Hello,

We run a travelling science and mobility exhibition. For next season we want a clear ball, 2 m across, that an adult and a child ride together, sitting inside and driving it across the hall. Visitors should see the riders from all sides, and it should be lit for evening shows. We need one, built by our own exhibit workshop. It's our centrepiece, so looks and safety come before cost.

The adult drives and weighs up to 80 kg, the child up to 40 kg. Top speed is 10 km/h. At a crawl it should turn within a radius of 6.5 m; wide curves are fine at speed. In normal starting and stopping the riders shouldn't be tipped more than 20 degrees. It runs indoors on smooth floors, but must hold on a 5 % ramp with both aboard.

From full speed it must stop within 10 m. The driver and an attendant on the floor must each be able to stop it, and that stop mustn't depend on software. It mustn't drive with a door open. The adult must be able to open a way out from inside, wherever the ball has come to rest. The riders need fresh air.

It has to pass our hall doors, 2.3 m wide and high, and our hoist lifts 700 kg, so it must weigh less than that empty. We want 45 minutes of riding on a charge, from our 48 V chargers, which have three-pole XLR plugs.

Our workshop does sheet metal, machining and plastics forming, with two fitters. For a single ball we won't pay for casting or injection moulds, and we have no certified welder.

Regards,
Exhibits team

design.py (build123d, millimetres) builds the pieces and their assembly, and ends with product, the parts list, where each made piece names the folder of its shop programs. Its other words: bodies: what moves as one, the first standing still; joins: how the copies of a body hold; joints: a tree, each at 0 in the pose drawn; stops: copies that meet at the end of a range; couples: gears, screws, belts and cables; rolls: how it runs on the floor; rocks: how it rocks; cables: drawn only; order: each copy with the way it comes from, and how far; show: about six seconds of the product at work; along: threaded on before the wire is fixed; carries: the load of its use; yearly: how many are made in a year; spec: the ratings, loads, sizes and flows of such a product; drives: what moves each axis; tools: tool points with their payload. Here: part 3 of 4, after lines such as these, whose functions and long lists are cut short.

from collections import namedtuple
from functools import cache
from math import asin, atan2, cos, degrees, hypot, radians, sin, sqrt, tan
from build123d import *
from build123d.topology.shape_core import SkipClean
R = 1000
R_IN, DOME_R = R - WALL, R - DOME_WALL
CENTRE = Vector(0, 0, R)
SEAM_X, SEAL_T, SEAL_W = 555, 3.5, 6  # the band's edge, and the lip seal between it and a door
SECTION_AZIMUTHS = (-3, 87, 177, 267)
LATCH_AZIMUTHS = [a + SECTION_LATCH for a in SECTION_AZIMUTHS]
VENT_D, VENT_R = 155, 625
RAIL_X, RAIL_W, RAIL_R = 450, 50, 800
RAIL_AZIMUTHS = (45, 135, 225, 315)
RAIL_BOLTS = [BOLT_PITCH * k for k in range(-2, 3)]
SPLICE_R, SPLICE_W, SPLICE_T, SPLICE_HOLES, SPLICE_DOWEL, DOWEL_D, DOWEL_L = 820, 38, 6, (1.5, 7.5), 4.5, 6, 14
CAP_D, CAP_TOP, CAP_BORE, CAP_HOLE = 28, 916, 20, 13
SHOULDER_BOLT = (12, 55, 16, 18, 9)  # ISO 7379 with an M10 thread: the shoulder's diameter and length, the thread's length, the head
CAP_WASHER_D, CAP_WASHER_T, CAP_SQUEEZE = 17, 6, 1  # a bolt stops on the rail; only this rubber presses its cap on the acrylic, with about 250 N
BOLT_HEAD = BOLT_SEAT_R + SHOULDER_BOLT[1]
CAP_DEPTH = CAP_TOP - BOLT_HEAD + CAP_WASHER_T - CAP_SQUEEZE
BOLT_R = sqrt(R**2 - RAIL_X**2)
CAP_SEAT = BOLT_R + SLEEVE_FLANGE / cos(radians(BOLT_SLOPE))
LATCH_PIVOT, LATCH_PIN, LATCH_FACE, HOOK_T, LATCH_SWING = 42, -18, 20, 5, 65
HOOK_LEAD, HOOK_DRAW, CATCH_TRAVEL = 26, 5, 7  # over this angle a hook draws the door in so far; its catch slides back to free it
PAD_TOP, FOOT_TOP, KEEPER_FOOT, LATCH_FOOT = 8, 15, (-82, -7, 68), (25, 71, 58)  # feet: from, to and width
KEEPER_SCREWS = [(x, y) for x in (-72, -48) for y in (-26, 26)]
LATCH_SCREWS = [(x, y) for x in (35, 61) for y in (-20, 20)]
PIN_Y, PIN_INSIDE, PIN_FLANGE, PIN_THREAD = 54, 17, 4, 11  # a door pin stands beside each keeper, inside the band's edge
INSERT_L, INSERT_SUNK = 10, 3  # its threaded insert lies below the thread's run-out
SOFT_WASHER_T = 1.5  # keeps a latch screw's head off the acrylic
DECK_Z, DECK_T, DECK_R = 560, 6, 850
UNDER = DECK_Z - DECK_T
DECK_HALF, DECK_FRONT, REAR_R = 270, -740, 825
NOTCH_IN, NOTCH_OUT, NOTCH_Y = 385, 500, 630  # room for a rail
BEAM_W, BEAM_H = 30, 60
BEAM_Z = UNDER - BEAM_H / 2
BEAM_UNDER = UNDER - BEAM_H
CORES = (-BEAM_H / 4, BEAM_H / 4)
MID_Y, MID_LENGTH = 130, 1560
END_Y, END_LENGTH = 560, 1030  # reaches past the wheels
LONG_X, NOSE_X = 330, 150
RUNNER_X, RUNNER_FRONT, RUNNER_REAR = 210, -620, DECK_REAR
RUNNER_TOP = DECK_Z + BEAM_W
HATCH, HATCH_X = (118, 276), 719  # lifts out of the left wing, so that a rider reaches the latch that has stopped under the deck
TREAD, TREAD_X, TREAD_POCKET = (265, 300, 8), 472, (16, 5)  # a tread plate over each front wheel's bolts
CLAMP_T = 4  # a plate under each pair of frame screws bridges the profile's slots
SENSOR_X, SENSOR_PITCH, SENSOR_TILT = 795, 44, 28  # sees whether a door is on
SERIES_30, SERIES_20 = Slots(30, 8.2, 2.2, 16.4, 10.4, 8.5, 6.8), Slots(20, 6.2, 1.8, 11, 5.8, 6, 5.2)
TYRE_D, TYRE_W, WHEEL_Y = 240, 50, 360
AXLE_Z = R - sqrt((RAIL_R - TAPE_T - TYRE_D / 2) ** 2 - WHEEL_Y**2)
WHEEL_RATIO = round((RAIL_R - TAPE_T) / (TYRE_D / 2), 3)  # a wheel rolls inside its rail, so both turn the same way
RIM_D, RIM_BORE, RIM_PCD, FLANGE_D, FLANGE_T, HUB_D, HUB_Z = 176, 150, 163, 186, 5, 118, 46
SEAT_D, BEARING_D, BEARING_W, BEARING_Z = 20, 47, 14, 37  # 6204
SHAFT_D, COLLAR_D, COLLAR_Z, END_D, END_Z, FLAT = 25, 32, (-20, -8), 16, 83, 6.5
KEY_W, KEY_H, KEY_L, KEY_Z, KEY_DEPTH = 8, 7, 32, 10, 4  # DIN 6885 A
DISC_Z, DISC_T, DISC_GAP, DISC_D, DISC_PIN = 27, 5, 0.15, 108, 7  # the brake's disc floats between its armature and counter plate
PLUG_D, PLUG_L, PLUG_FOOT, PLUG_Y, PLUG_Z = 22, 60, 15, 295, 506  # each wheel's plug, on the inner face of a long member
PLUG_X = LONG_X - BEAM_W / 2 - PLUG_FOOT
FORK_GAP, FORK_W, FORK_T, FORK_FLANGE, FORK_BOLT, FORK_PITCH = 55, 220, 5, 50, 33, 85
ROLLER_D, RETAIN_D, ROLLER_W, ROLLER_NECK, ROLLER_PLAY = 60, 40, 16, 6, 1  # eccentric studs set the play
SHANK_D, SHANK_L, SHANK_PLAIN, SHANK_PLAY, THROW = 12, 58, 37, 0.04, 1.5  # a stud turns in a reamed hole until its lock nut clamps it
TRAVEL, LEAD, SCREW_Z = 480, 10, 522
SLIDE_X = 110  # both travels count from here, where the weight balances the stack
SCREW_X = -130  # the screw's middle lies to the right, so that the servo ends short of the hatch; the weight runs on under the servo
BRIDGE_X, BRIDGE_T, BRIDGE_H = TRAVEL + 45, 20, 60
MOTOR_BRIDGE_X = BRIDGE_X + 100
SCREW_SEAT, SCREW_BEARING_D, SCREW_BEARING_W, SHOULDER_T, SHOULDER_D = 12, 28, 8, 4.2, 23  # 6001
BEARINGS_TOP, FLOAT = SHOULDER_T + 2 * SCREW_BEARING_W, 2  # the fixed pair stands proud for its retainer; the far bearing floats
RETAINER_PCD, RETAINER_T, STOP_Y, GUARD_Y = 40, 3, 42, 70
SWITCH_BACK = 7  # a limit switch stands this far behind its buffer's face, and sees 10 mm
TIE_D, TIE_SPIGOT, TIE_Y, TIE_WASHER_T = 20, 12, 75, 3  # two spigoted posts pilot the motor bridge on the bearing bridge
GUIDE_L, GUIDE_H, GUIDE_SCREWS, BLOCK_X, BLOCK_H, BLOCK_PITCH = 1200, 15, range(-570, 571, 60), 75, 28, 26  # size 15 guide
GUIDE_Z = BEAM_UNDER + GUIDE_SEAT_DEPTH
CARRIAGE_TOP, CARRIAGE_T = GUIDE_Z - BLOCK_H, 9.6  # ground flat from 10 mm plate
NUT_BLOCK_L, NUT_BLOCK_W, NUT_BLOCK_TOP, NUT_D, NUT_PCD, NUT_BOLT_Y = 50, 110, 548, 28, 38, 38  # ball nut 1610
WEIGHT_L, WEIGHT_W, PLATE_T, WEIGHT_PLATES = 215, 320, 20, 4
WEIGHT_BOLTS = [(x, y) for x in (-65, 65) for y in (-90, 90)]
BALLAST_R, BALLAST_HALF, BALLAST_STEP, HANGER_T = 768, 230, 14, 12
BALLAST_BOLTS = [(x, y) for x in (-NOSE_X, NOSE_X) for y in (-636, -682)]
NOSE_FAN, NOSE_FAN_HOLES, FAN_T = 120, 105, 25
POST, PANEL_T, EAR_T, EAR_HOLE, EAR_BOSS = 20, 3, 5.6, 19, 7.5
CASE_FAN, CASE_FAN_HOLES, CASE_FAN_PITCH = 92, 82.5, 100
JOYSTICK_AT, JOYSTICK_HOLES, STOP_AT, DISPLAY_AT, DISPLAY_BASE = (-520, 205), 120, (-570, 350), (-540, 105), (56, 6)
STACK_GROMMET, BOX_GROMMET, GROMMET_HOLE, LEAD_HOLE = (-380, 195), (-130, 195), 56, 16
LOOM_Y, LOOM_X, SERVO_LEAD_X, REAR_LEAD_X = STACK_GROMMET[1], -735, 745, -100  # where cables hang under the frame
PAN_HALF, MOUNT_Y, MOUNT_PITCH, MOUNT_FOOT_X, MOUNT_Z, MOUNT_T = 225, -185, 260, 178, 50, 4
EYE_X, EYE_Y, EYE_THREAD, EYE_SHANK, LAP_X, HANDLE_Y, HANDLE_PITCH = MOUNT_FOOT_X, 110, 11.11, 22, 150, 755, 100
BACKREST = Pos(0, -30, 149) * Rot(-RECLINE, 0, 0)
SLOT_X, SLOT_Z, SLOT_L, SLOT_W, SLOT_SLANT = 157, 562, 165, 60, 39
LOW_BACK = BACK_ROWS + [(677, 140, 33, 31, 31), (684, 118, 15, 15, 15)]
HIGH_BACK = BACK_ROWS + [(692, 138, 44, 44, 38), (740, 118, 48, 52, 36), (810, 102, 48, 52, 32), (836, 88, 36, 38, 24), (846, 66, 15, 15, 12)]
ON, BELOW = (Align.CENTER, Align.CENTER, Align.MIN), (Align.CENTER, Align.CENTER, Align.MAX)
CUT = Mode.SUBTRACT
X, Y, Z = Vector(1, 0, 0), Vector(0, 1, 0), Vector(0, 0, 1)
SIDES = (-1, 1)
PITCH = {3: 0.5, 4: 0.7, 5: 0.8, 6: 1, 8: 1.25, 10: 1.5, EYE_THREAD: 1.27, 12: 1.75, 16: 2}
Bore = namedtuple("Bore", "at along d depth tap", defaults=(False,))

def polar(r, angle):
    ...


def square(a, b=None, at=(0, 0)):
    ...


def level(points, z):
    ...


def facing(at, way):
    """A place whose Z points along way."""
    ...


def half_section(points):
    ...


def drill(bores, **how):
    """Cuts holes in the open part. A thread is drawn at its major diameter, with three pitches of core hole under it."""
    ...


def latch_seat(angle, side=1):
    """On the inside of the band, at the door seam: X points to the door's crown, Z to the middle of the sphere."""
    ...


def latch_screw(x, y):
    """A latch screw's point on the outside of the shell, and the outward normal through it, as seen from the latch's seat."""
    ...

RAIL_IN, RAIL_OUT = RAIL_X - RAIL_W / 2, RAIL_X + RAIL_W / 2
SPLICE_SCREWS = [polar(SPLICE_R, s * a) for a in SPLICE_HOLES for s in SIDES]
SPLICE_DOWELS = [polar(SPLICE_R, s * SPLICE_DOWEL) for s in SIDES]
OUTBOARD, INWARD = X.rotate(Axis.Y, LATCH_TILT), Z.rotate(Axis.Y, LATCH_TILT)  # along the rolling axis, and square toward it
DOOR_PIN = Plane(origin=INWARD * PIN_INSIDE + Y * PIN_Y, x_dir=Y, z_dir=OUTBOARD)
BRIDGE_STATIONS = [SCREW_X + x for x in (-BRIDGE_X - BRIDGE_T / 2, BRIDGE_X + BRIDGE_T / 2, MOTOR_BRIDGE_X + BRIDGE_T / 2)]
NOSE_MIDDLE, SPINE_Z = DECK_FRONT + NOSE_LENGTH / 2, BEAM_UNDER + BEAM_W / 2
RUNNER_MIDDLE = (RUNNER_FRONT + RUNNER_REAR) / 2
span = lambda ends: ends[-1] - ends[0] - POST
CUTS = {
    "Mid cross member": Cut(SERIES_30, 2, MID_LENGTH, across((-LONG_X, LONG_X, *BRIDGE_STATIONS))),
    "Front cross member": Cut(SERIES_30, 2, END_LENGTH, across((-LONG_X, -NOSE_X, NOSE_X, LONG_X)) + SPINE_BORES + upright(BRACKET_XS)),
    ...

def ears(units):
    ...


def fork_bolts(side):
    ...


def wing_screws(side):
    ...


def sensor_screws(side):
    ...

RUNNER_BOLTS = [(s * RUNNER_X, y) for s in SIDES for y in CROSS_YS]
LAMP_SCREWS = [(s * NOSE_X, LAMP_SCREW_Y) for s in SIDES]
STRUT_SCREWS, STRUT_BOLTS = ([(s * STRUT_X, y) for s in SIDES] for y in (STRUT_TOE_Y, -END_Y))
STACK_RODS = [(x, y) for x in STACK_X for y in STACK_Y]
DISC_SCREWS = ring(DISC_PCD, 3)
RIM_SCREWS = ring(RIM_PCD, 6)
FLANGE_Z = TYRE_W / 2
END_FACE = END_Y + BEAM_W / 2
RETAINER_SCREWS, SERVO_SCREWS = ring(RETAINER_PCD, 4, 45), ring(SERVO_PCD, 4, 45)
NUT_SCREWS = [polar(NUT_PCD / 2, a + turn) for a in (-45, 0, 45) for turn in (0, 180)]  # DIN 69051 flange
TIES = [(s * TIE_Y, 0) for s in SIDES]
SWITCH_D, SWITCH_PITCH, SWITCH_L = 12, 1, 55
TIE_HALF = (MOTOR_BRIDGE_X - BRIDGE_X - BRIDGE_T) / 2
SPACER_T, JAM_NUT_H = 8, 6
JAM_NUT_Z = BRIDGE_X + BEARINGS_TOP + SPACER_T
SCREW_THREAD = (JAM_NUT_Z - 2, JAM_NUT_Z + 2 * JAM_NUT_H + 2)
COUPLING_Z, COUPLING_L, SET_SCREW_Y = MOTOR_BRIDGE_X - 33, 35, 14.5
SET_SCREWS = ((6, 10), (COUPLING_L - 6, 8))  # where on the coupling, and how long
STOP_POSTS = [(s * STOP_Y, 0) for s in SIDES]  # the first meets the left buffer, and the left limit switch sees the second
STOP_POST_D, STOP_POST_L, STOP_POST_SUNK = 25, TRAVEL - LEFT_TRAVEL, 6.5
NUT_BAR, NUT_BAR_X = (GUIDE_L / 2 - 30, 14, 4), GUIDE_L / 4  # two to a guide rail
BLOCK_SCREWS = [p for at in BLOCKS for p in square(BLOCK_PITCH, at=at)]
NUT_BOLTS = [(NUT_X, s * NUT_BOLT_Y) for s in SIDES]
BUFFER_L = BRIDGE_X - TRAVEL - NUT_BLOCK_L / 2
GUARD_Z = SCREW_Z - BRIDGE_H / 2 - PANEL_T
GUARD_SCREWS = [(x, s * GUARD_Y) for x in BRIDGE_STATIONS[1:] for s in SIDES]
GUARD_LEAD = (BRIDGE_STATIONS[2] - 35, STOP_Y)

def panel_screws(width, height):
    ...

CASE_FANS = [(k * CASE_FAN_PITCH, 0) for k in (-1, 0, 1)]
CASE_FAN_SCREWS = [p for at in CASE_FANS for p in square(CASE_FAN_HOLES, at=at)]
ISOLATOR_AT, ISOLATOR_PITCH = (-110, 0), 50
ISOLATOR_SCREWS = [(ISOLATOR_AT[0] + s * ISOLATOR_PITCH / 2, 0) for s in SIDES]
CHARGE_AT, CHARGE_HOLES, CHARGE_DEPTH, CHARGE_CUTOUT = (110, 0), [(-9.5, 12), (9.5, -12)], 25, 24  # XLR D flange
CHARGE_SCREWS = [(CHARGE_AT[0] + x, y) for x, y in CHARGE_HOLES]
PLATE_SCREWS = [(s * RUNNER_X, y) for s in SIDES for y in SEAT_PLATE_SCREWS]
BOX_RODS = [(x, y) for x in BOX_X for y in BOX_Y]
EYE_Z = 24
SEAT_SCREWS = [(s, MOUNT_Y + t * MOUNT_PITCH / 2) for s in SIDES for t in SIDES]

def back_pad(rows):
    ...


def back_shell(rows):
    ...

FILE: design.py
def make_low_back_pad():
    return back_pad(LOW_BACK)


def make_low_back_shell():
    return back_shell(LOW_BACK)


def make_high_back_pad():
    return back_pad(HIGH_BACK)


def make_high_back_shell():
    return back_shell(HIGH_BACK)


def make_harness_guide():
    """The liner of one slot, about the slot's middle."""
    with BuildPart() as part:
        with BuildSketch(Plane.XZ):
            RectangleRounded(SLOT_L - 0.2, SLOT_W - 0.2, 20)
            RectangleRounded(SLOT_L - 24, SLOT_W - 16, 12, mode=CUT)
        extrude(amount=80, both=True)
        split(bisect_by=Plane(origin=(0, 48, 0), z_dir=-Y))
        split(bisect_by=Plane(origin=(0, -56, 0), z_dir=(0.2, 1, 0)))
    return part.part


BUCKLE = (0, -84, 165)
EYE_ON_BACK = (BACKREST.inverse() * Pos(EYE_X, EYE_Y, EYE_Z + 8)).position
WEB_T = 3
# One side of the harness in the backrest's frame (x, y, z, width): up from the buckle, through the slot, down to the eye, and back as the lap belt
WEBBING = [(25, -80, 182, 44), (58, -76, 275, 52), (62, -76, 286, 64), (104, -86, 396, 64), (108, -87, 407, 52), (140, -98, 490, 54), (SLOT_X, -86, SLOT_Z - 12, 46),
           (SLOT_X, -68, SLOT_Z, 44), (SLOT_X, 56, SLOT_Z, 44), (SLOT_X - 2, 70, SLOT_Z - 30, 50), (EYE_X, 92, 160, 50), (EYE_X, EYE_ON_BACK.Y + 24, -40, 46),
           (EYE_X, EYE_ON_BACK.Y + 22, EYE_ON_BACK.Z + 14, 16), (EYE_X, EYE_ON_BACK.Y + 10, EYE_ON_BACK.Z + 1, 16), (EYE_X, EYE_ON_BACK.Y - 16, EYE_ON_BACK.Z, 16),
           (LAP_X, 98, -24, 46), (LAP_X, -66, -16, 50), (LAP_X, -86, 18, 50), (140, -106, 56, 64), (33, -80, 152, 60)]


def ribbon(points):
    """A strap whose width lies along X."""
    ways = [(Vector(0, *b[1:3]) - Vector(0, *a[1:3])).normalized() for a, b in zip(points, points[1:])]
    sections = []
    for (x, y, z, width), before, after in zip(points, ways[:1] + ways, ways + ways[-1:]):
        way = (before + after).normalized()
        plane = Plane(origin=(x, y, z), x_dir=X, z_dir=way)
        sections.append(Wire.make_polygon([plane.from_local_coords((s * width / 2, t * WEB_T / 2 / way.dot(before))) for s, t in ((-1, -1), (1, -1), (1, 1), (-1, 1))]))
    sides = [Face.make_surface_from_curves(p, q) for a, b in zip(sections, sections[1:]) for p, q in zip(a.edges(), b.edges())]
    return Solid(Shell([Face(sections[0]), *sides, Face(sections[-1])])).fix()


def make_harness_webbing():
    with BuildPart() as part:
        with Locations(facing(BUCKLE, -Y)):
            Cylinder(32, 8, align=BELOW)
        for side in SIDES:
            add(ribbon([(side * x, *rest) for x, *rest in WEBBING]))
    return part.part


def make_harness_buckle():
    with BuildPart() as part:
        revolve(half_section([(0, 0), (27, 0), (27, 12), (23, 17), (12, 17), (10, 13), (0, 13)]), Axis.Z)
    return part.part


def make_camera():
    with BuildPart() as part:
        Box(36, 22, 6, align=ON)
        with BuildSketch(Plane.XZ), Locations((0, 26)):
            RectangleRounded(64, 42, 7)
        extrude(amount=13, both=True)
        with Locations(facing((14, -13, 30), -Y)):
            Cylinder(13, 7, align=ON)
    return part.part


# ================================================================ standard parts
HEADS = {"ISO4762": {4: (7, 4), 5: (8.5, 5), 6: (10, 6), 8: (13, 8), 10: (16, 10)}, "ISO7380": {3: (5.7, 1.65), 4: (7.6, 2.2), 5: (9.5, 2.75), 6: (10.5, 3.3), 8: (14, 4.4)}}


def make_screw(standard, d, length):
    across_head, high = HEADS[standard][d] if standard in HEADS else (5.5, 2.4)
    r, tip = across_head / 2, 0.12 * min(d, 5)
    head = [(r, 0.9 * high), (r - 0.1 * high, high)] if standard == "ISO4762" else [(r, 0.15 * high), (0.88 * r, 0.45 * high), (0.45 * r, high)]
    with BuildPart() as part:
        revolve(half_section([(0, -length), (d / 2 - tip, -length), (d / 2, tip - length), (d / 2, 0), (r, 0), *head, (0, high)]), Axis.Z)
        with BuildSketch(Plane.XY.offset(high)):
            RegularPolygon(d * (0.38 if standard == "ISO4762" else 0.3), 6, major_radius=False)
        extrude(amount=-0.55 * high, mode=CUT)
    return part.part


def make_rod(d, length):
    with BuildPart() as part:
        Cylinder(d / 2, length, align=BELOW)
    return part.part


def make_dowel():
    with BuildPart() as part:
        Cylinder(DOWEL_D / 2, DOWEL_L, align=ON)
        chamfer(part.edges().filter_by(GeomType.CIRCLE), 0.6)
    return part.part


def make_insert():
    with BuildPart() as part:
        Cylinder(4.5, INSERT_L, align=BELOW)
        Hole(4)
    return part.part


def make_nut(d, across_flats, high, dome=False):
    with BuildPart() as part:
        with BuildSketch():
            RegularPolygon(across_flats / 2, 6, major_radius=False)
        extrude(amount=high)
        if dome:
            revolve(half_section([(0, high), (3.8, high), (3.8, 6.2), (3.3, 8.1), (1.9, 9.5), (0, 10)]), Axis.Z)
        drill([Bore((0, 0, 0), Z, d, 6 if dome else high)])
    return part.part


WASHER_T, FRAME_WASHER_T = 1.6, 2
LOCK_NUTS = {4: (7, 3.2, 5), 5: (8, 4.7, 6.2), 8: (13, 6.8, 9.2), 12: (18, 10.8, 14.4), 16: (24, 14.8, 19.6)}  # ISO 10511: across flats, height of the hexagon, whole height


def make_lock_nut(d):
    across_flats, hexagon, high = LOCK_NUTS[d]
    with BuildPart() as part:
        add(make_nut(d, across_flats, hexagon))
        revolve(half_section([(d / 2, hexagon), (0.47 * across_flats, hexagon), (0.4 * across_flats, high), (d / 2, high)]), Axis.Z)
    return part.part


def make_ring(inside, outside, width):
    with BuildPart() as part:
        Cylinder(outside / 2, width, align=ON)
        Hole(inside / 2)
    return part.part


# ================================================================ pieces
def made(material, finish):
    return {"material": material, "finish": finish}


def bought(name, finish, material, grams=None, **more):
    return {"bought": name, "finish": finish, "material": material, **({"grams": grams} if grams else {}), **more}


def thread(d, start, end, male=False, pitch=None):
    return {"male": male, "d": d, "pitch": pitch or PITCH[d], "from": list(start), "to": list(end)}


def threads(points, d, z0, z1):
    return [thread(d, (x, y, z0), (x, y, z1)) for x, y in points]


def latch_threads(screws):
    at_height = lambda normal, z: Z * R_IN + normal * (z - R_IN) / normal.Z
    return [thread(5, at_height(normal, PAD_TOP), at_height(normal, FOOT_TOP)) for _, normal in (latch_screw(x, y) for x, y in screws)]


def electronics(name, grams, finish="black plastic"):
    return bought(name, finish, "ABS", grams)


EXTRUDED, MACHINED, SHEET, STEEL = "aluminium 6063-T6", "aluminium 6061-T6", "aluminium 5052-H32", "mild steel S235"
STRONG_STEEL = "structural steel S355"
BLACK, CREAM, BLUE = "black paint", "#efe3c8 plastic", "#2f8cff plastic"
SEAT, HARNESS = "reclining bucket seat with padded covers", "four-point harness with 7/16-20 UNF eye bolts, and a rotary buckle with a radio switch and its own cell"
LATCH, BRAKE = "swing hook latch with a sprung thumb catch, stainless", "spring-applied brake 48 V 20 W 20 Nm with floating disc and carrier"
MOTOR, ENCODER = "frameless outrunner motor 48 V 250 W 12 Nm with Hall sensors", "magnetic ring encoder 5 V 4096 counts"

ROLLER, RETAINER = (f"polyurethane track roller {d} x {ROLLER_W} on an eccentric M12 stud, throw {THROW}" for d in (ROLLER_D, RETAIN_D))
SHANK_THREAD = thread(SHANK_D, (-THROW, 0, -SHANK_PLAIN), (-THROW, 0, -SHANK_L), True)
SERVO = "servo motor 48 V 200 W 0.64 Nm with brake and absolute encoder"
BALL_SCREW, JOYSTICK = "ball screw 16 x 10 with flange nut, ends machined", "two-axis Hall joystick 5 V with dead-man trigger"
PIECES = {
    "Band section": made("acrylic", "clear"),
    "Dome": made("acrylic", "clear"),
    "Rail arc": made(MACHINED, "aluminium"),
    "Splice plate": made(SHEET, "aluminium"),
    "Bolt cap": made("stainless steel 303", "stainless steel"),
    "Bolt sleeve": made("PA12", "grey plastic"),
    "Shell bolt": bought("shoulder screw ISO 7379 12 x 55, M10, stainless", "stainless steel", "stainless steel 304",
                         threads=[thread(10, (0, 0, -SHOULDER_BOLT[1]), (0, 0, -SHOULDER_BOLT[1] - SHOULDER_BOLT[2]), True)]),
    "Cap washer": bought(f"rubber washer 12 x {CAP_WASHER_D} x {CAP_WASHER_T}, 80 Shore A", "black rubber", "rubber EPDM"),
    "Dowel": {"bought": f"ISO2338 {DOWEL_D}x{DOWEL_L}"},
    "Bedding strip": bought("self-adhesive EPDM strip 56 x 2", "black rubber", "rubber EPDM"),
    "Grip tape": bought("rubber pulley lagging 50 x 1 with a bonding layer, for cold vulcanising", "black rubber", "rubber NR"),
    "Door seal": bought("self-adhesive silicone lip seal 6 x 5, closing force 30 N/m", "#b9b2a2 rubber", "silicone"),
    "Soft washer": bought("stainless washer 5.3 x 12 x 1.5 with a bonded EPDM face", "stainless steel", "stainless steel 304"),
    **{name: made("PA12", "grey plastic") for name in ("Keeper pad", "Latch pad")},
    "Door pin": {**made("stainless steel 303", "stainless steel"), "threads": [thread(8, (0, 0, -PIN_FLANGE - PIN_THREAD), (0, 0, -PIN_FLANGE - 2), True)]},
    "Pin insert": {"bought": f"INSERT M8x{INSERT_L}"},
    "Latch keeper": bought("latch keeper with headed pin, stainless", "stainless steel", "stainless steel 304", 260, threads=latch_threads(KEEPER_SCREWS)),
    "Latch switch": electronics("radio safety switch with its own cell, inductive, 5 mm, self-adhesive", 20),
    "Latch base": bought(LATCH, "stainless steel", "stainless steel 304", 170, threads=latch_threads(LATCH_SCREWS)),
    "Latch lever": bought(LATCH, "blackened steel", "stainless steel 304", 190),
    "Latch catch": bought(LATCH, "stainless steel", "stainless steel 304", 20),
    **{name: made(EXTRUDED, "aluminium" if cut.cells == 1 else "black anodised") for name, cut in CUTS.items()},
    **{f"Slot nut M{d}": bought(f"T-slot nut M{d} for slot 8", "zinc steel", "steel", threads=[thread(d, (0, 0, -0.3), (0, 0, -7.6))]) for d in (5, 6, 8)},
    "Loom hanger": bought("self-adhesive cable hanger 54 x 34 with strap", "black plastic", "PA6"),
    "Cable clip": bought("self-adhesive cable clip 26 x 11", "black plastic", "PA6"),
    **{name: made(SHEET, "aluminium") for name in ("Centre deck", "Left wing", "Wing hatch", "Stack lid", "Step lid", "Shelf", "Battery strap", "Battery cleat", "Box lid", "Coupling guard")},
    "Fairing strut": made(STRONG_STEEL, "zinc steel"),
    "Tread plate": made("ABS", "black plastic"),
    "Right wing": {**made(SHEET, "aluminium"), "threads": threads(STACK_RODS, 5, DECK_T, 0)},
    **{f"{name} LED strip": bought("self-adhesive LED strip 12 V 7 W/m RGB", BLUE, "silicone") for name in ("Side", "Rear", "Front")},
    "Door sensor": electronics("ultrasonic proximity switch 12 V, window taught to 3 mm about the shut door", 45),
    "Deck grommet": bought("rubber grommet 50 for a 56 hole", "black rubber", "rubber EPDM"),
    "Lead grommet": bought("rubber grommet 10 for a 16 hole", "black rubber", "rubber EPDM"),
    "Fork cheek": made(STEEL, "zinc steel"),
    "Axle": {**made("steel C45", "blackened steel"), "threads": [thread(END_D, (0, 0, s * END_Z), (0, 0, s * (FORK_GAP + 4)), True) for s in SIDES]},
    "Rim drum": made(MACHINED, "aluminium"),
    "Hub cover": made(MACHINED, "aluminium"),
    "Key": bought("parallel key DIN 6885 A 8 x 7 x 32", "steel", "steel"),
    "Stator": bought(MOTOR, "copper", "steel", 2100),
    "Magnet ring": bought(MOTOR, "steel", "steel", 800),
    "Brake body": bought(BRAKE, "blackened steel", "steel", 1000),
    "Brake disc": bought(BRAKE, "steel", "steel", 150),
    "Brake carrier": bought(BRAKE, "steel", "steel", 90, threads=threads(DISC_SCREWS, 4, BEARING_Z, DISC_Z)),
    "Encoder head": electronics(ENCODER, 40),
    "Encoder ring": bought(ENCODER, "aluminium", "aluminium", 85, threads=threads(DISC_SCREWS, 4, BEARING_Z, 29)),
    "Wheel plug": bought("keyed plug and socket, 16 poles, 15 A, in a self-adhesive clip", "black plastic", "PA6", 45),
    "Tyre": bought("solid rubber tyre 240 x 50", "black rubber", "rubber NR"),
    "Wheel bearing inner": {"bought": "BEARING 6204"},
    "Wheel bearing outer": {"bought": "BEARING 6204"},
    "Axle sleeve": bought("spacer sleeve 20 x 27 x 8", "zinc steel", "steel"),
    **{f"Lock nut M{d}": {"bought": f"ISO10511 M{d}"} for d in LOCK_NUTS},
    "Roller bracket": made(MACHINED, "black anodised"),
    "Roller stud": bought(ROLLER, "steel", "steel", 95, threads=[SHANK_THREAD]),
    "Roller": bought(ROLLER, "black plastic", "polyurethane", 110),
    "Retaining stud": bought(RETAINER, "steel", "steel", 95, threads=[SHANK_THREAD]),
    "Retaining roller": bought(RETAINER, "black plastic", "polyurethane", 50),
    **{name: made(MACHINED, "aluminium") for name in ("Bearing bridge", "Motor bridge", "Bridge post", "Nut block", "Stop post", "Seat frame")},
    **{name: made(STEEL, "zinc steel") for name in ("Clamp plate", "Bearing retainer", "Nut bar", "Carriage", "Weight plate", *(f"Ballast plate {k}" for k in "ABCDE"))},
    "Ball screw": bought(BALL_SCREW, "steel", "steel", threads=[thread(12, (0, 0, SCREW_THREAD[1]), (0, 0, SCREW_THREAD[0]), True, 1)]),
    "Ball nut": bought(BALL_SCREW, "steel", "steel"),
    "Screw bearing inner": {"bought": "BEARING 6001"},
    "Screw bearing outer": {"bought": "BEARING 6001"},
    "Jam nut": {"bought": "ISO4035 M12x1"},
    "Coupling": bought("jaw coupling 30 x 35, bores 10 and 14", "aluminium", "aluminium", threads=[thread(5, (0, 15, z), (0, SET_SCREW_Y - length, z)) for z, length in SET_SCREWS]),
    "Spacer ring": bought("spacer ring 12 x 17 x 8", "steel", "steel"),
    "Servo case": bought(SERVO, BLACK, "aluminium", 1050),
    "Servo shaft": bought(SERVO, "steel", "steel", 350),
    "Guide rail": bought(f"profile guide rail size 15 x {GUIDE_L}", "steel", "steel"),
    "Guide block": bought("profile guide block size 15", "steel", "steel", 180, threads=threads(square(BLOCK_PITCH), 4, BLOCK_H, BLOCK_H - 5)),
    "Buffer": bought("rubber buffer 25 x 20 with M6 stud", "black rubber", "rubber NR", threads=[thread(6, (0, 0, 0), (0, 0, -16), True)]),
    "Limit switch": bought("inductive proximity switch M12 12 V, 10 mm on all metals", "nickel", "brass", 30, threads=[thread(SWITCH_D, (0, 0, 6), (0, 0, SWITCH_L - 5), True, SWITCH_PITCH)]),
    "Ballast washer": {"bought": "ISO7089 M8"},
    "Ballast hanger": made(MACHINED, "black anodised"),
    "Fairing": made("ABS", "#38322e plastic"),
    **{f"Lamp {name}": made("acrylic", "#b8c4f0 plastic") for name in ("front", "side", "top", "bottom", "divider", "foot")},
    "Wide washer": bought("wide washer 6.4 x 18 x 1.6", "zinc steel", "steel"),
    "Thick washer": bought("thick washer DIN 7349 6.4 x 17 x 3", "zinc steel", "steel"),
    "Frame washer": bought("wide washer 8.4 x 24 x 2", "zinc steel", "steel"),
    "Nose fan": bought("fan 120 x 25 12 V 2 W with guard and nuts", "#1c2350 plastic", "PBT", 130, threads=threads(square(NOSE_FAN_HOLES), 4, 0, 12)),
    "Ring lamp": bought("LED ring lamp 96 mm 12 V 3 W", "#7fe0ff plastic", "PC", 25),
    **{f"{name} corner": made("PA12", "black plastic") for name in ("End", "Middle", "Step")},
    **{f"{name} panel": made(SHEET, BLACK) for name in ("Low", "Short", "Long", "Fan", "Vent", "Box side", "Box rear", "Box front")},
    "Case fan": bought("fan 92 x 25 12 V 2 W with guard and nuts", "black plastic", "PBT", 95, threads=threads(square(CASE_FAN_HOLES), 4, 0, 12)),
    "Display arm": made(STEEL, BLACK),
    "Display base": bought("round mounting base 56 x 6 for a display", "black plastic", "PA6"),
    "Display": bought("bar display 7 inch 12 V 5 W", "black plastic", "ABS", 420, threads=threads([(-13, 0), (13, 0)], 4, 0, 8)),
    "Joystick base": bought(JOYSTICK, "aluminium", "aluminium", 900, threads=threads(square(JOYSTICK_HOLES), 4, 0, 10)),
    "Joystick grip": bought(JOYSTICK, "black plastic", "ABS", 280),
    "Stop button": bought("emergency stop button 22 mm, two break contacts", "red plastic", "PA6", 60, threads=[thread(22, (0, 0, 0), (0, 0, -14), True, 1.5)]),
    "Reset button": bought("push button 22 mm, one make contact", BLUE, "PA6", 30, threads=[thread(22, (0, 0, 0), (0, 0, -14), True, 1.5)]),
    "Stop button nut": bought("panel nut M22 x 1.5", "black plastic", "PA6", threads=[thread(22, (0, 0, 0), (0, 0, 5), False, 1.5)]),
    "Isolator": bought("battery isolator switch 60 V 100 A", "red plastic", "PA6", 140, threads=threads([(s * ISOLATOR_PITCH / 2, 0) for s in SIDES], 4, 0, -8)),
    "Battery": electronics("LiFePO4 battery 48 V 30 Ah 60 A with protection board and thermistor", 14500, "#2c3e66 plastic"),
    "Fuse": electronics("fuse 58 V 60 A in holder", 70),
    "Branch fuses": electronics("two fuses 58 V 10 A in one holder", 60),
    "Splitter": electronics("distribution block 58 V with four fused outputs, 30, 30, 15 and 5 A", 240),
    "Brake relay": electronics("two force-guided relays 60 V 6 A in series, coils 12 V 1 W", 140, "yellow plastic"),
    "Charge socket": bought("charging socket XLR 3-pole 58 V 10 A", "black plastic", "PA6", 20, threads=threads(CHARGE_HOLES, 3, 0, -5)),
    "Contactor": electronics("contactor 60 V 100 A with precharge and mirror contact, coil 12 V 3 W", 400),
    "Converter": bought("DC converter 48 V to 12 V 240 W with fused outputs", "aluminium", "aluminium", 550),
    "Wheel driver": bought("two-channel brushless driver 48 V 2 x 15 A, CAN, safe torque off, brake outputs on a supply of their own", "aluminium", "aluminium", 650),
    "Servo driver": bought("servo driver 48 V 15 A, CAN, safe torque off, brake output on a supply of its own", "aluminium", "aluminium", 550),
    "Computer": electronics("fanless computer 12 V 30 W", 700),
    "Safety relay": electronics("two-channel safety relay 12 V with timed contacts, feedback loop and monitored reset", 200, "yellow plastic"),
    "Radio receiver": electronics("radio safety receiver 12 V 1 W, for a stop transmitter, eight hook switches and two buckle switches", 90),
    "Inertial unit": electronics("inertial unit 5 V, serial", 35, "orange plastic"),
    "Controller board": made("FR4", "green plastic"),
    "Shelf spacer": bought("hexagon spacer M5 x 150", "zinc steel", "steel", threads=[thread(5, (0, 0, 0), (0, 0, -6), True), thread(5, (0, 0, 150), (0, 0, 140))]),
    "Board spacer": bought("hexagon spacer M3 x 8", "brass", "brass", threads=[thread(3, (0, 0, 0), (0, 0, -5), True), thread(3, (0, 0, 8), (0, 0, 2))]),
    "Dome nut": {"bought": "DIN1587 M5"},
    "Handle": bought("bow handle 100, M5", "chrome", "steel", threads=threads([(s * HANDLE_PITCH / 2, 0) for s in SIDES], 5, 0, 10)),
    "Seat plate": made(SHEET, BLACK),
    "Seat bracket": made(STEEL, BLACK),
    "Seat pan": bought(SEAT, "black plastic", "steel", 4800, threads=[thread(8, (s * PAN_HALF, y, MOUNT_Z), (s * (PAN_HALF - 16), y, MOUNT_Z)) for s, y in SEAT_SCREWS]),
    "Seat cushion": bought(SEAT, CREAM, "foam", 1700),
    "Low back pad": bought(SEAT, CREAM, "foam", 1900),
    "High back pad": bought(SEAT, CREAM, "foam", 2100),
    "Low back shell": bought(SEAT, "black plastic", "PP", 3600),
    "High back shell": bought(SEAT, "black plastic", "PP", 4100),
    "Harness guide": bought(SEAT, "black plastic", "PP", 60),
    "Harness webbing": bought(HARNESS, "#2b2b26 fabric", "fabric", 800),
    "Harness buckle": bought(HARNESS, "stainless steel", "steel", 350),
    "Harness eye": bought(HARNESS, "zinc steel", "steel", threads=[thread(EYE_THREAD, (0, 0, 0), (0, 0, -EYE_SHANK), True)]),
    "Harness nut": bought("lock nut 7/16-20 UNF", "zinc steel", "steel", threads=[thread(EYE_THREAD, (0, 0, 0), (0, 0, 9))]),
    "Camera": electronics("action camera with its own cell, on an adhesive mount", 150),
}
for piece_name, piece in PIECES.items():
    if "bought" not in piece:
        piece["folder"] = piece_name.lower().replace(" ", "_")

# ================================================================ where the copies stand, and the order in which they go together
PLACES, BODIES, JOINS, JOINTS, COUPLES, FASTENERS = {}, {"cart": []}, [], [], [], {}
CAP, BUTTON = "ISO4762", "ISO7380"  # those without a lock nut have a nylon patch, since liquid thread-locker crazes acrylic


class Bench:
    """A sub-assembly: it notes each copy's place and body, and the way it goes in. Places and ways are given in the bench's own frame."""

    def __init__(self, name, at=Location(), body="cart"):
        self.name, self.at, self.body, self.steps = name, at, body, []

    def way(self, vector):
        return [round(v, 6) for v in Plane(self.at).from_local_coords(Vector(vector)) - self.at.position]

    def copy(self, piece, place=Location(), body=None):
        PLACES.setdefault(piece, []).append(self.at * (place if isinstance(place, Location) else Pos(*place)))
        name = f"{piece}-{len(PLACES[piece])}"
        BODIES.setdefault(body or self.body, []).append(name)
        return name

    def step(self, names, *moves, **how):
        """Moves lead from the place outward."""
        if len(moves) == 1:
            how.update({"from": self.way(Vector(moves[0]).normalized()), "travel": round(Vector(moves[0]).length, 1)})
        elif moves:
            how["path"] = [self.way(move) for move in moves]
        self.steps.append({"put": names, **how})
        return names

    def put(self, piece, places, *moves, body=None, **how):
        return self.step([self.copy(piece, place, body) for place in places], *moves, **how)

    def take(self, other, *moves, **how):
        self.steps.append({"group": other.name, "steps": other.steps})
        self.step(["@" + other.name], *moves, **how)

    def screws(self, standard, d, length, points, way, body=None, then=()):
        """Screws whose heads bear at these points and look along way; then: the rest of their way out."""
        kind = {CAP: "Cap screw", BUTTON: "Button screw", "TAPPING": "Panel screw", "ROD": "Tie rod", "ISO4026": "Set screw"}[standard]
        size = f"{d}x{length}" if standard == "TAPPING" else f"M{d}x{length:g}"
        FASTENERS[f"{kind} {size}"] = standard, d, length
        PIECES[f"{kind} {size}"] = {"bought": f"{standard} {size}"}
        return self.put(f"{kind} {size}", [facing(p, way) for p in points], Vector(way) * (length + (3 if then else 15)), *then, body=body)

    def lock_nuts(self, d, points, z, *then):
        """Under a face at this height."""
        self.put(f"Lock nut M{d}", [facing(p, -Z) for p in level(points, z)], Z * -25, *then)

    def hinge(self, name, on="cart", at=(0, 0, 0), axis=Z, **more):
        JOINTS.append({"name": name, "type": "hinge", "on": on, "moves": name, "at": list((self.at * Pos(*at)).position), "axis": self.way(axis), **more})


def join(how, first, *others):
    JOINS.extend([first, other, how] for other in others)


def about_axle(side, azimuth):
    """The frame of a piece of the shell: Z along the rolling axis toward one side, X outward at this azimuth."""
    return Plane(origin=CENTRE, x_dir=(0, *polar(1, 180 - azimuth)), z_dir=X * side).location


def bearing(bench, piece, place, move, inner_body, outer_body):
    return bench.step([bench.copy(f"{piece} inner", place, inner_body), bench.copy(f"{piece} outer", place, outer_body)], move)


def build_shell(main):
    sections = []
    for azimuth in SECTION_AZIMUTHS:
        place = about_axle(-1, azimuth)
        sections += main.put("Band section", [place], (Plane(place).x_dir - Plane(place).y_dir * 0.3) * 1500, body="shell")
    for k, section in enumerate(sections):
        join("glue", section, sections[k - 1])
    for side in SIDES:
        arcs = []
        for azimuth in RAIL_AZIMUTHS:
            arc = Bench(f"rail arc {len(PLACES.get('Rail arc', [])) + 1}", about_axle(side, azimuth), "shell")
            arcs += arc.put("Rail arc", [Location()])
            join("glue", arcs[-1], *arc.put("Bedding strip", [Location()], X * 300))
            out = Plane(arc.at).x_dir
            main.take(arc, X * -side * 150, out * -450, X * side * 1200)
            for angle in RAIL_BOLTS:
                bolt = Bench("bolt", about_axle(side, azimuth + angle) * Plane(origin=(0, 0, RAIL_X), x_dir=Z, z_dir=X).location, "shell")
                bolt.put("Bolt sleeve", [(0, 0, BOLT_R)], Z * 60)
                bolt.put("Bolt cap", [(0, 0, CAP_SEAT)], Z * 60)
                bolt.put("Cap washer", [(0, 0, CAP_TOP - CAP_DEPTH)], Z * 60)
                bolt.put("Shell bolt", [(0, 0, BOLT_HEAD)], Z * 90)
                main.steps += bolt.steps
        for k, azimuth in enumerate(RAIL_AZIMUTHS):
            splice, inward = Bench("splice", about_axle(side, azimuth + 45), "shell"), (X * -150, Z * 300)
            splice.put("Splice plate", [(0, 0, RAIL_OUT)], Z * 1.5, *inward)
            dowels = splice.put("Dowel", level(SPLICE_DOWELS, RAIL_OUT + SPLICE_T - DOWEL_L), Z * (DOWEL_L + 2), *inward)
            for s, dowel in zip(SIDES, dowels):
                join("press", dowel, arcs[(k + (s * side < 0)) % len(arcs)])
            splice.screws(BUTTON, 6, 14, level(SPLICE_SCREWS, RAIL_OUT + SPLICE_T), Z, then=inward)
            main.steps += splice.steps
        join("glue", *main.put("Grip tape", [about_axle(side, 0) * Pos(0, 0, RAIL_X)], body="shell", in_place="wound"), *arcs)
        join("glue", *main.put("Door seal", [about_axle(side, 0) * Pos(0, 0, SEAM_X)], X * side * 200, body="shell"), *sections)


def latch_screws(bench, screws):
    for at, normal in (latch_screw(x, y) for x, y in screws):
        bench.put("Soft washer", [facing(at, normal)], normal * 20)
        bench.screws(BUTTON, 5, 45, [at + normal * SOFT_WASHER_T], normal)


def build_doors(main):
    """Four pins carry a door and keep it from turning, at any angle of the shell; the hooks only draw it in. They are set to their keepers once it hangs there."""
    seat = Plane(latch_seat(0))
    vent = seat.to_local_coords(Vector(VENT_R, 0, SEAM_X))
    for side, name in zip(SIDES, ("right door", "left door")):
        door, latches, opened = Bench(name, body=name), [], {}
        dome, = door.put("Dome", [about_axle(side, LATCH_AZIMUTHS[0])])
        # A door slides off its pins, and is then lifted away by its vents
        joint = {"name": name, "type": "slide", "on": "shell", "moves": name, "at": [side * SEAM_X, 0, R], "axis": [side, 0, 0], "range": [0, 400], "comes_out": True, "after": opened}
        JOINTS.append(joint)
        for k, azimuth in enumerate(LATCH_AZIMUTHS, 1):
            hook, catch = f"{name} latch {k}", f"{name} catch {k}"
            pin, keeper, socket, latch = (Bench(f"{name} pin {k}", about_axle(side, azimuth) * seat.location, body) for body in ("shell", "shell", name, name))
            block, = pin.put("Keeper pad", [Location()])
            join("press", *pin.put("Pin insert", [DOOR_PIN.offset(-PIN_FLANGE - INSERT_SUNK).location], OUTBOARD * 30), block)
            pin.put("Door pin", [DOOR_PIN.location], OUTBOARD * 30)
            keeper.take(pin, INWARD * 55, OUTBOARD * 500)
            join("glue", block, f"Band section-{k}")
            foot, = keeper.put("Latch keeper", [Location()], INWARD * 55, OUTBOARD * 500)
            latch_screws(keeper, KEEPER_SCREWS)
            join("glue", foot, *keeper.put("Latch switch", [Location()], INWARD * 55, OUTBOARD * 500))
            main.steps += keeper.steps
            join("glue", dome, *socket.put("Latch pad", [Location()], Z * 300))
            door.steps += socket.steps
            pivot, unhook = Pos(LATCH_PIVOT, 0, LATCH_FACE), Vector(-6, -46, 0)
            to_vent = INWARD * (vent - (LATCH_PIVOT + 8, 0, LATCH_FACE)).dot(INWARD)
            unit = [latch.copy("Latch base"), latch.copy("Latch lever", pivot, hook), latch.copy("Latch catch", pivot, catch)]
            latch.step(unit, unhook, INWARD * 30, to_vent - INWARD * 30 - Y * unhook.Y, OUTBOARD * 500)
            latch.hinge(hook, name, tuple(pivot.position), range=[0, LATCH_SWING], holds_by=unit[:2], after={catch: CATCH_TRAVEL})
            JOINTS.append({"name": catch, "type": "slide", "on": hook, "moves": catch, "at": list((latch.at * pivot).position), "axis": latch.way(X),
                           "range": [0, CATCH_TRAVEL], "holds_by": unit[1:]})
            opened.update({catch: CATCH_TRAVEL, hook: LATCH_SWING})
            latch_screws(latch, LATCH_SCREWS)
            latches += latch.steps
        main.take(door, X * side * 600)
        main.steps += latches


HANGERS = {(LOOM_X, -MID_Y): "Loom hanger", (LOOM_X, MID_Y): "Loom hanger", (-LONG_X, -LOOM_Y): "Loom hanger", (-LONG_X, LOOM_Y): "Loom hanger",
           (LONG_X, LOOM_Y): "Loom hanger", (0, -END_Y): "Cable clip", (REAR_LEAD_X, END_Y): "Cable clip"}


def beam(piece, at, along, nuts=(), flat=False):
    """A profile on a bench of its own, with its cable hangers, and with slot nuts slid in: (thread, point on its face, the face's normal)."""
    bench = Bench(f"{piece.lower()} {len(PLACES.get(piece, [])) + 1}")
    bench.member, = bench.put(piece, [Plane(origin=at, x_dir=Z if flat else Z.cross(along), z_dir=along).location])
    for (x, y), kind in HANGERS.items():
        offset = Vector(x, y, BEAM_Z) - at
        if offset.cross(along).length < 1 and offset.length < CUTS[piece].length / 2:
            join("glue", bench.member, *bench.put(kind, [Plane(origin=(x, y, BEAM_UNDER), x_dir=along, z_dir=Z).location], Z * -50))
    if nuts:
        bench.step([bench.copy(f"Slot nut M{d}", Plane(origin=p, x_dir=along, z_dir=normal).location) for d, p, normal in nuts], along * (CUTS[piece].length + 30))
    return bench


def top_nuts(points, x=None, y=None, z=UNDER, d=6):
    return [(d, (px, py, z), Z) for px, py in points if px == x or py == y]


def frame_screws(bench, points, way, flat=False):
    """At each point (x, y) of a member's flank, a clamp plate and two screws into what stands behind the member."""
    plates = [Plane(origin=(x, y, SPINE_Z if flat else BEAM_Z), x_dir=Z if flat else X, z_dir=way) for x, y in points]
    bench.put("Clamp plate", [plate.location for plate in plates], way * 30)
    bench.screws(CAP, 8, 50, [plate.from_local_coords((0, core, CLAMP_T)) for plate in plates for core in CORES], way)


def post_screws(bench, z, way):
    bench.put("Thick washer", [facing(p, way) for p in level(TIES, z)], way * 30)
    bench.screws(BUTTON, 6, 16, [way * TIE_WASHER_T + p for p in level(TIES, z)], way)


def build_screw_drive():
    """The ball screw with its nut block, bearings and bridges; Z is the cart's X."""
    drive = Bench("screw drive", Plane(origin=(SCREW_X, 0, SCREW_Z), x_dir=Y, z_dir=X).location)
    screw, nut = drive.step([drive.copy("Ball screw", body="ball screw"), drive.copy("Ball nut", (0, 0, NUT_BLOCK_L / 2), "shift")])
    drive.hinge("ball screw")
    COUPLES.append({"follows": "ball screw", "drive": "shift", "ratio": -360 / LEAD, "between": [screw, nut], "unit": True})
    drive.put("Nut block", [Location()], Z * -400, body="shift")
    drive.screws(BUTTON, 5, 20, level(NUT_SCREWS, NUT_BLOCK_L / 2 + 10), Z, "shift")
    drive.put("Stop post", level(STOP_POSTS, NUT_BLOCK_L / 2), Z * 80, body="shift")
    drive.screws(CAP, 6, 55, level(STOP_POSTS, NUT_BLOCK_L / 2 + STOP_POST_L - STOP_POST_SUNK), Z, "shift")
    buffers = []
    for side in SIDES:
        end = Bench(f"bearing bridge {side + 2}", drive.at * Rot(0, 90 - 90 * side, 0) * Pos(0, 0, BRIDGE_X))
        end.put("Bearing bridge", [Location()])
        buffers += end.put("Buffer", [facing((-STOP_Y, 0, 0), -Z)], Z * -40)
        end.put("Limit switch", [(STOP_Y, 0, SWITCH_BACK - BUFFER_L)], Z * 80)
        end.put("Jam nut", [(STOP_Y, 0, BRIDGE_T)], Z * 40)
        seats, top = ((SHOULDER_T, SHOULDER_T + SCREW_BEARING_W), BEARINGS_TOP) if side > 0 else ((SHOULDER_T + FLOAT,), BRIDGE_T)
        for z in seats:
            inner, _ = bearing(end, "Screw bearing", (0, 0, z), Z * 40, "ball screw", "cart")
        if side < 0:
            join("press", inner, screw)
        end.put("Bearing retainer", [(0, 0, top)], Z * 40)
        end.screws(CAP, 4, 10, level(RETAINER_SCREWS, top + RETAINER_T), Z)
        drive.take(end, Z * side * 120)
    drive.put("Spacer ring", [(0, 0, BRIDGE_X + BEARINGS_TOP)], Z * 80, body="ball screw")
    for k in range(2):
        drive.put("Jam nut", [(0, 0, JAM_NUT_Z + k * JAM_NUT_H)], Z * 80, body="ball screw")
    drive.put("Coupling", [(0, 0, COUPLING_Z)], Z * 60, body="ball screw")
    drive.put("Bridge post", level(TIES, MOTOR_BRIDGE_X - TIE_HALF), Z * 60)
    post_screws(drive, BRIDGE_X, -Z)
    servo = Bench("servo", drive.at * Pos(0, 0, MOTOR_BRIDGE_X))
    servo.put("Motor bridge", [Location()])
    servo.step([servo.copy("Servo case", (0, 0, BRIDGE_T)), servo.copy("Servo shaft", (0, 0, BRIDGE_T), "ball screw")], Z * 60)
    servo.screws(CAP, 5, 20, level(SERVO_SCREWS, BRIDGE_T + 7), Z)
    drive.take(servo, Z * 80)
    post_screws(drive, MOTOR_BRIDGE_X + BRIDGE_T, Z)
    for z, length in SET_SCREWS:
        drive.screws("ISO4026", 5, length, [(0, SET_SCREW_Y, COUPLING_Z + z)], Y, "ball screw")
    return drive, buffers


def wheel_plane(side, end):
    return Plane(origin=(side * RAIL_X, end * WHEEL_Y, AXLE_Z), x_dir=Z, z_dir=X * side)


def build_wheel(side, end):
    name = f"{'front' if end < 0 else 'rear'} {'right' if side < 0 else 'left'} wheel"
    wheel = Bench(name, wheel_plane(side, end).location)
    wheel.hinge(name, axis=Z * side)
    axle, = wheel.put("Axle", [Location()])
    wheel.put("Key", [(SHAFT_D / 2 - KEY_DEPTH, 0, KEY_Z)], X * 40)
    stator, magnets = wheel.step([wheel.copy("Stator"), wheel.copy("Magnet ring", body=name)], Z * 120)
    wheel.step([wheel.copy("Brake body"), wheel.copy("Brake disc", body=name), wheel.copy("Brake carrier", body=name)], Z * 100)
    flip = Rot(180, 0, 0)
    head, _ = wheel.step([wheel.copy("Encoder head", flip), wheel.copy("Encoder ring", flip, name)], Z * -100)
    join("glue", head, axle)
    drum, = wheel.put("Rim drum", [Location()], Z * 120, body=name)
    tyre, = wheel.put("Tyre", [Location()], Z * 120, body=name)
    join("glue", drum, magnets, tyre)
    for way, turn in ((1, Location()), (-1, flip)):
        cover = Bench(f"{name} cover {way + 2}", wheel.at * turn, name)
        plate, = cover.put("Hub cover", [Location()])
        _, outer = bearing(cover, "Wheel bearing", (0, 0, BEARING_Z), Z * -50, "cart", name)
        join("press", outer, plate)
        wheel.take(cover, Z * way * 90)
        rest = Bench("rest", cover.at, name)
        rest.screws(BUTTON, 5, 16, level(RIM_SCREWS, FLANGE_Z + FLANGE_T), Z)
        rest.screws(BUTTON, 4, 16, level(DISC_SCREWS, HUB_Z), Z)
        rest.put("Axle sleeve", [(0, 0, BEARING_Z + BEARING_W)], Z * 60, body="cart")
        rest.put("Fork cheek", [(0, 0, FORK_GAP)], Z * 60, body="cart")
        rest.put("Lock nut M16", [(0, 0, FORK_GAP + FORK_T)], Z * 40, body="cart")
        wheel.steps += rest.steps
    COUPLES.append({"follows": name, "drive": "shell", "ratio": WHEEL_RATIO, "between": [tyre, f"Grip tape-{1 + (side > 0)}"], "friction": True})
    return wheel


def build_frame(chassis):
    """Members, slide and weight; gives the two buffers and the mid members."""
    deck_screws, mids = RUNNER_BOLTS + wing_screws(-1) + wing_screws(1), []
    drive, buffers = build_screw_drive()
    chassis.take(drive)
    for end in SIDES:
        y = end * MID_Y
        mid = beam("Mid cross member", (0, y, BEAM_Z), X, top_nuts(deck_screws, y=y))
        mids.append(mid.member)
        mid.put("Nut bar", [(SLIDE_X + s * NUT_BAR_X, y, BEAM_UNDER + SERIES_30.lip) for s in SIDES], X * MID_LENGTH)
        # The front guide rail lies against its shoulder; the rear one is tightened last, as the carriage is run along it
        under = Pos(SLIDE_X, y, GUIDE_Z) * Rot(180, 0, 0)
        mid.put("Guide rail", [under], Z * -60)
        mid.screws(CAP, 4, 16, [(SLIDE_X + x, y, GUIDE_Z - GUIDE_H + 5.3) for x in GUIDE_SCREWS], -Z)
        mid.put("Guide block", [under * Pos(s * BLOCK_X, 0, 0) for s in SIDES], X * MID_LENGTH, body="shift")
        if end > 0:
            join("glue", mid.member, *mid.put("Loom hanger", [(SERVO_LEAD_X, y, BEAM_UNDER)], Z * -50))
        for side in SIDES:
            long = beam("Long member", (side * LONG_X, end * (MID_Y + END_Y) / 2, BEAM_Z), Y, top_nuts([p for p in deck_screws if p[1] * end > 0], x=side * LONG_X))
            join("glue", long.member, *long.put("Wheel plug", [Plane(origin=(side * PLUG_X, end * PLUG_Y, PLUG_Z), x_dir=X * side, z_dir=Y).location], X * -side * 40))
            mid.take(long, Y * end * 80)
        frame_screws(mid, [(s * LONG_X, end * (MID_Y - BEAM_W / 2)) for s in SIDES], Y * -end)
        chassis.take(mid, Y * end * 200)
        frame_screws(chassis, [(x, end * (MID_Y + BEAM_W / 2)) for x in BRIDGE_STATIONS], Y * end)
        nuts = top_nuts(deck_screws, y=end * END_Y) + top_nuts(STRUT_BOLTS, y=end * END_Y, d=8)
        cross = beam("Front cross member" if end < 0 else "Rear cross member", (0, end * END_Y, BEAM_Z), X, nuts)
        if end < 0:
            for x in (-NOSE_X, NOSE_X):
                cross.take(beam("Nose member", (x, NOSE_MIDDLE, BEAM_Z), Y, top_nuts(LAMP_SCREWS, x=x)), Y * -80)
            frame_screws(cross, [(s * NOSE_X, BEAM_W / 2 - END_Y) for s in SIDES], Y)
            cross.take(beam("Nose member", (0, NOSE_MIDDLE, SPINE_Z), Y, flat=True), Y * -80)
            frame_screws(cross, [(0, BEAM_W / 2 - END_Y)], Y, flat=True)
        chassis.take(cross, Y * end * 100)
        frame_screws(chassis, [(s * LONG_X, end * END_FACE) for s in SIDES], Y * end)
    guard = Bench("guard")
    guard.put("Coupling guard", [(0, 0, GUARD_Z)])
    guard.put("Lead grommet", [(*GUARD_LEAD, GUARD_Z)], Z * 30)
    chassis.take(guard, Z * -100)
    chassis.screws(BUTTON, 5, 10, level(GUARD_SCREWS, GUARD_Z), -Z)
    weight = Bench("weight", Pos(SLIDE_X, 0, CARRIAGE_TOP - CARRIAGE_T), "shift")
    weight.put("Carriage", [Location()], Z * -100)
    weight.screws(CAP, 4, 14, level(BLOCK_SCREWS, 0), -Z)
    weight.screws(CAP, 8, 25, level(NUT_BOLTS, 0), -Z)
    for k in range(1, WEIGHT_PLATES + 1):
        weight.put("Weight plate", [(0, 0, -k * PLATE_T)], Z * -100)
    weight.screws(CAP, 10, 90, level(WEIGHT_BOLTS, -WEIGHT_PLATES * PLATE_T), -Z)
    chassis.steps += weight.steps
    return buffers, mids


def build_ballast(chassis):
    """Through bolts, with thread to spare for plates as they are rolled."""
    low = BEAM_UNDER - HANGER_T
    chassis.screws(CAP, 8, 200, level(BALLAST_BOLTS, DECK_Z), Z)
    chassis.put("Ballast hanger", [(0, 0, low)], Z * -160)
    for letter in "ABCDE":
        low -= PLATE_T
        chassis.put(f"Ballast plate {letter}", [(0, 0, low)], Z * -160)
    chassis.put("Ballast washer", level(BALLAST_BOLTS, low - WASHER_T), Z * -30)
    chassis.lock_nuts(8, BALLAST_BOLTS, low - WASHER_T)

def build_deck(chassis, mids):
    deck, = chassis.put("Centre deck", [(0, 0, UNDER)], Z * 100)
    build_ballast(chassis)
    wings = []
    for side, piece in zip(SIDES, ("Right wing", "Left wing")):
        wings += chassis.put(piece, [(0, 0, UNDER)], Z * 100)
        chassis.screws(BUTTON, 6, 14, level(wing_screws(side), DECK_Z), Z)
        for end in SIDES:
            chassis.take(build_wheel(side, end), Z * -300)
        chassis.screws(BUTTON, 8, 22, level(fork_bolts(side), DECK_Z), Z)
        for s in SIDES:
            chassis.lock_nuts(8, [(x, y) for x, y in fork_bolts(side) if s * x > s * side * RAIL_X], UNDER - FORK_T, X * s * 7, Z * -300)
        join("glue", wings[-1], *chassis.put("Tread plate", [Pos(side * TREAD_X, -WHEEL_Y, DECK_Z) * Rot(0, 0, 90 - 90 * side)], Z * 60))
        chassis.put("Door sensor", [Pos(side * SENSOR_X, 0, UNDER) * Rot(0, 0, 90 - 90 * side)], Z * -60)
        chassis.screws(BUTTON, 4, 8, level(sensor_screws(side), UNDER - 3), -Z)
        x = side * RUNNER_X
        nuts = top_nuts(PLATE_SCREWS, x=x, z=RUNNER_TOP) + top_nuts(BOX_RODS, x=x, z=RUNNER_TOP, d=5)
        chassis.take(beam("Runner", (x, RUNNER_MIDDLE, DECK_Z + BEAM_W / 2), Y, nuts), Z * 100)
        join("glue", wings[-1], *chassis.put("Side LED strip", [Pos(0, 0, DECK_Z) * Rot(0, 0, 90 - 90 * side)], in_place="wound"))
        join("glue", wings[-1], *chassis.put("Front LED strip", [(side * (DECK_HALF + NOTCH_IN) / 2, 0, DECK_Z)], Y * -50))
    join("glue", *chassis.put("Rear LED strip", [(0, 0, DECK_Z)], Y * 50), deck, *wings)
    join("rests", *chassis.put("Wing hatch", [(HATCH_X, 0, UNDER)], Z * 60), *mids)
    chassis.screws(CAP, 6, 35, level(RUNNER_BOLTS, RUNNER_TOP - SERIES_30.deep), Z)
    chassis.put("Deck grommet", level([STACK_GROMMET, BOX_GROMMET], UNDER), Z * 50)


def fit_units(bench, units, z):
    for piece, unit in units.items():
        bench.put(piece, level(unit.places, z), Z * 200)
    bench.screws(BUTTON, 4, 8, level(ears(units), z + 3), Z)


def case_level(name, xs, ys, z, corners, rails, long_rail, up=1):
    """One level of a case: two rows of corner blocks and rails along X, with rails along Y between them."""
    frame = Bench(name)
    for y, inward in zip(ys, (1, -1)):
        row = Bench(f"{name} row {inward + 2}")
        for k, (x, piece) in enumerate(zip(xs, corners)):
            if k:
                row.put(rails[k - 1], [Plane(origin=((xs[k - 1] + x) / 2, y, z), x_dir=Y, z_dir=X).location], X * 100)
            sx, sz = -1 if k else 1, up[k] if isinstance(up, tuple) else up
            sz = -inward if piece == "Step corner" else sz
            row.put(piece, [Plane(origin=(x, y, z), x_dir=X * sx if sx * inward * sz > 0 else Y * inward, z_dir=Z * sz).location], *([X * 100] if k else []))
        if inward > 0:
            frame.take(row)
            frame.put(long_rail, [Plane(origin=(x, sum(ys) / 2, z), x_dir=X, z_dir=Y).location for x in xs], Y * 100)
        else:
            frame.take(row, Y * 100)
    return frame


def panel_bench(piece, xs, ys, zs, way):
    """A panel on the face of a tier that looks along way."""
    middle = Vector(sum(xs) / 2, sum(ys) / 2, sum(zs) / 2)
    reach, width = ((xs[1] - xs[0]) / 2, span(ys)) if way.X else ((ys[1] - ys[0]) / 2, span(xs))
    bench = Bench(f"{piece.lower()} {len(PLACES.get(piece, [])) + 1}", Plane(origin=middle + way * (reach + EAR_T / 2), x_dir=Z.cross(way), z_dir=way).location)
    bench.put(piece, [Pos(0, 0, PANEL_T) * Rot(0, 180, 0) if piece == "Low panel" and way.Y > 0 else Location()])
    bench.fixings = [(bench.at * Pos(x, y, PANEL_T)).position for x, y in panel_screws(width, span(zs))]
    return bench


def fit_panels(chassis, pieces, xs, ys, zs):
    for piece, way in zip(pieces, (-Y, Y, -X, X)):
        bench = panel_bench(piece, xs, ys, zs, way)
        if piece == "Fan panel":
            bench.put("Case fan", level(CASE_FANS, PANEL_T), Z * 60)
            bench.screws(BUTTON, 4, 12, level(CASE_FAN_SCREWS, 0), -Z)
        if piece == "Box front panel":
            bench.put("Isolator", [(*ISOLATOR_AT, 0)], Z * -80)
            bench.screws(BUTTON, 4, 8, level(ISOLATOR_SCREWS, PANEL_T), Z)
            bench.put("Charge socket", [(*CHARGE_AT, 0)], Z * -40)
            bench.screws(BUTTON, 3, 8, level(CHARGE_SCREWS, PANEL_T), Z)
        chassis.take(bench, *([way * 70, Z * 400] if piece == "Box front panel" else [way * 45, Z * 400]))
        chassis.screws("TAPPING", 2.9, 13, bench.fixings, way)
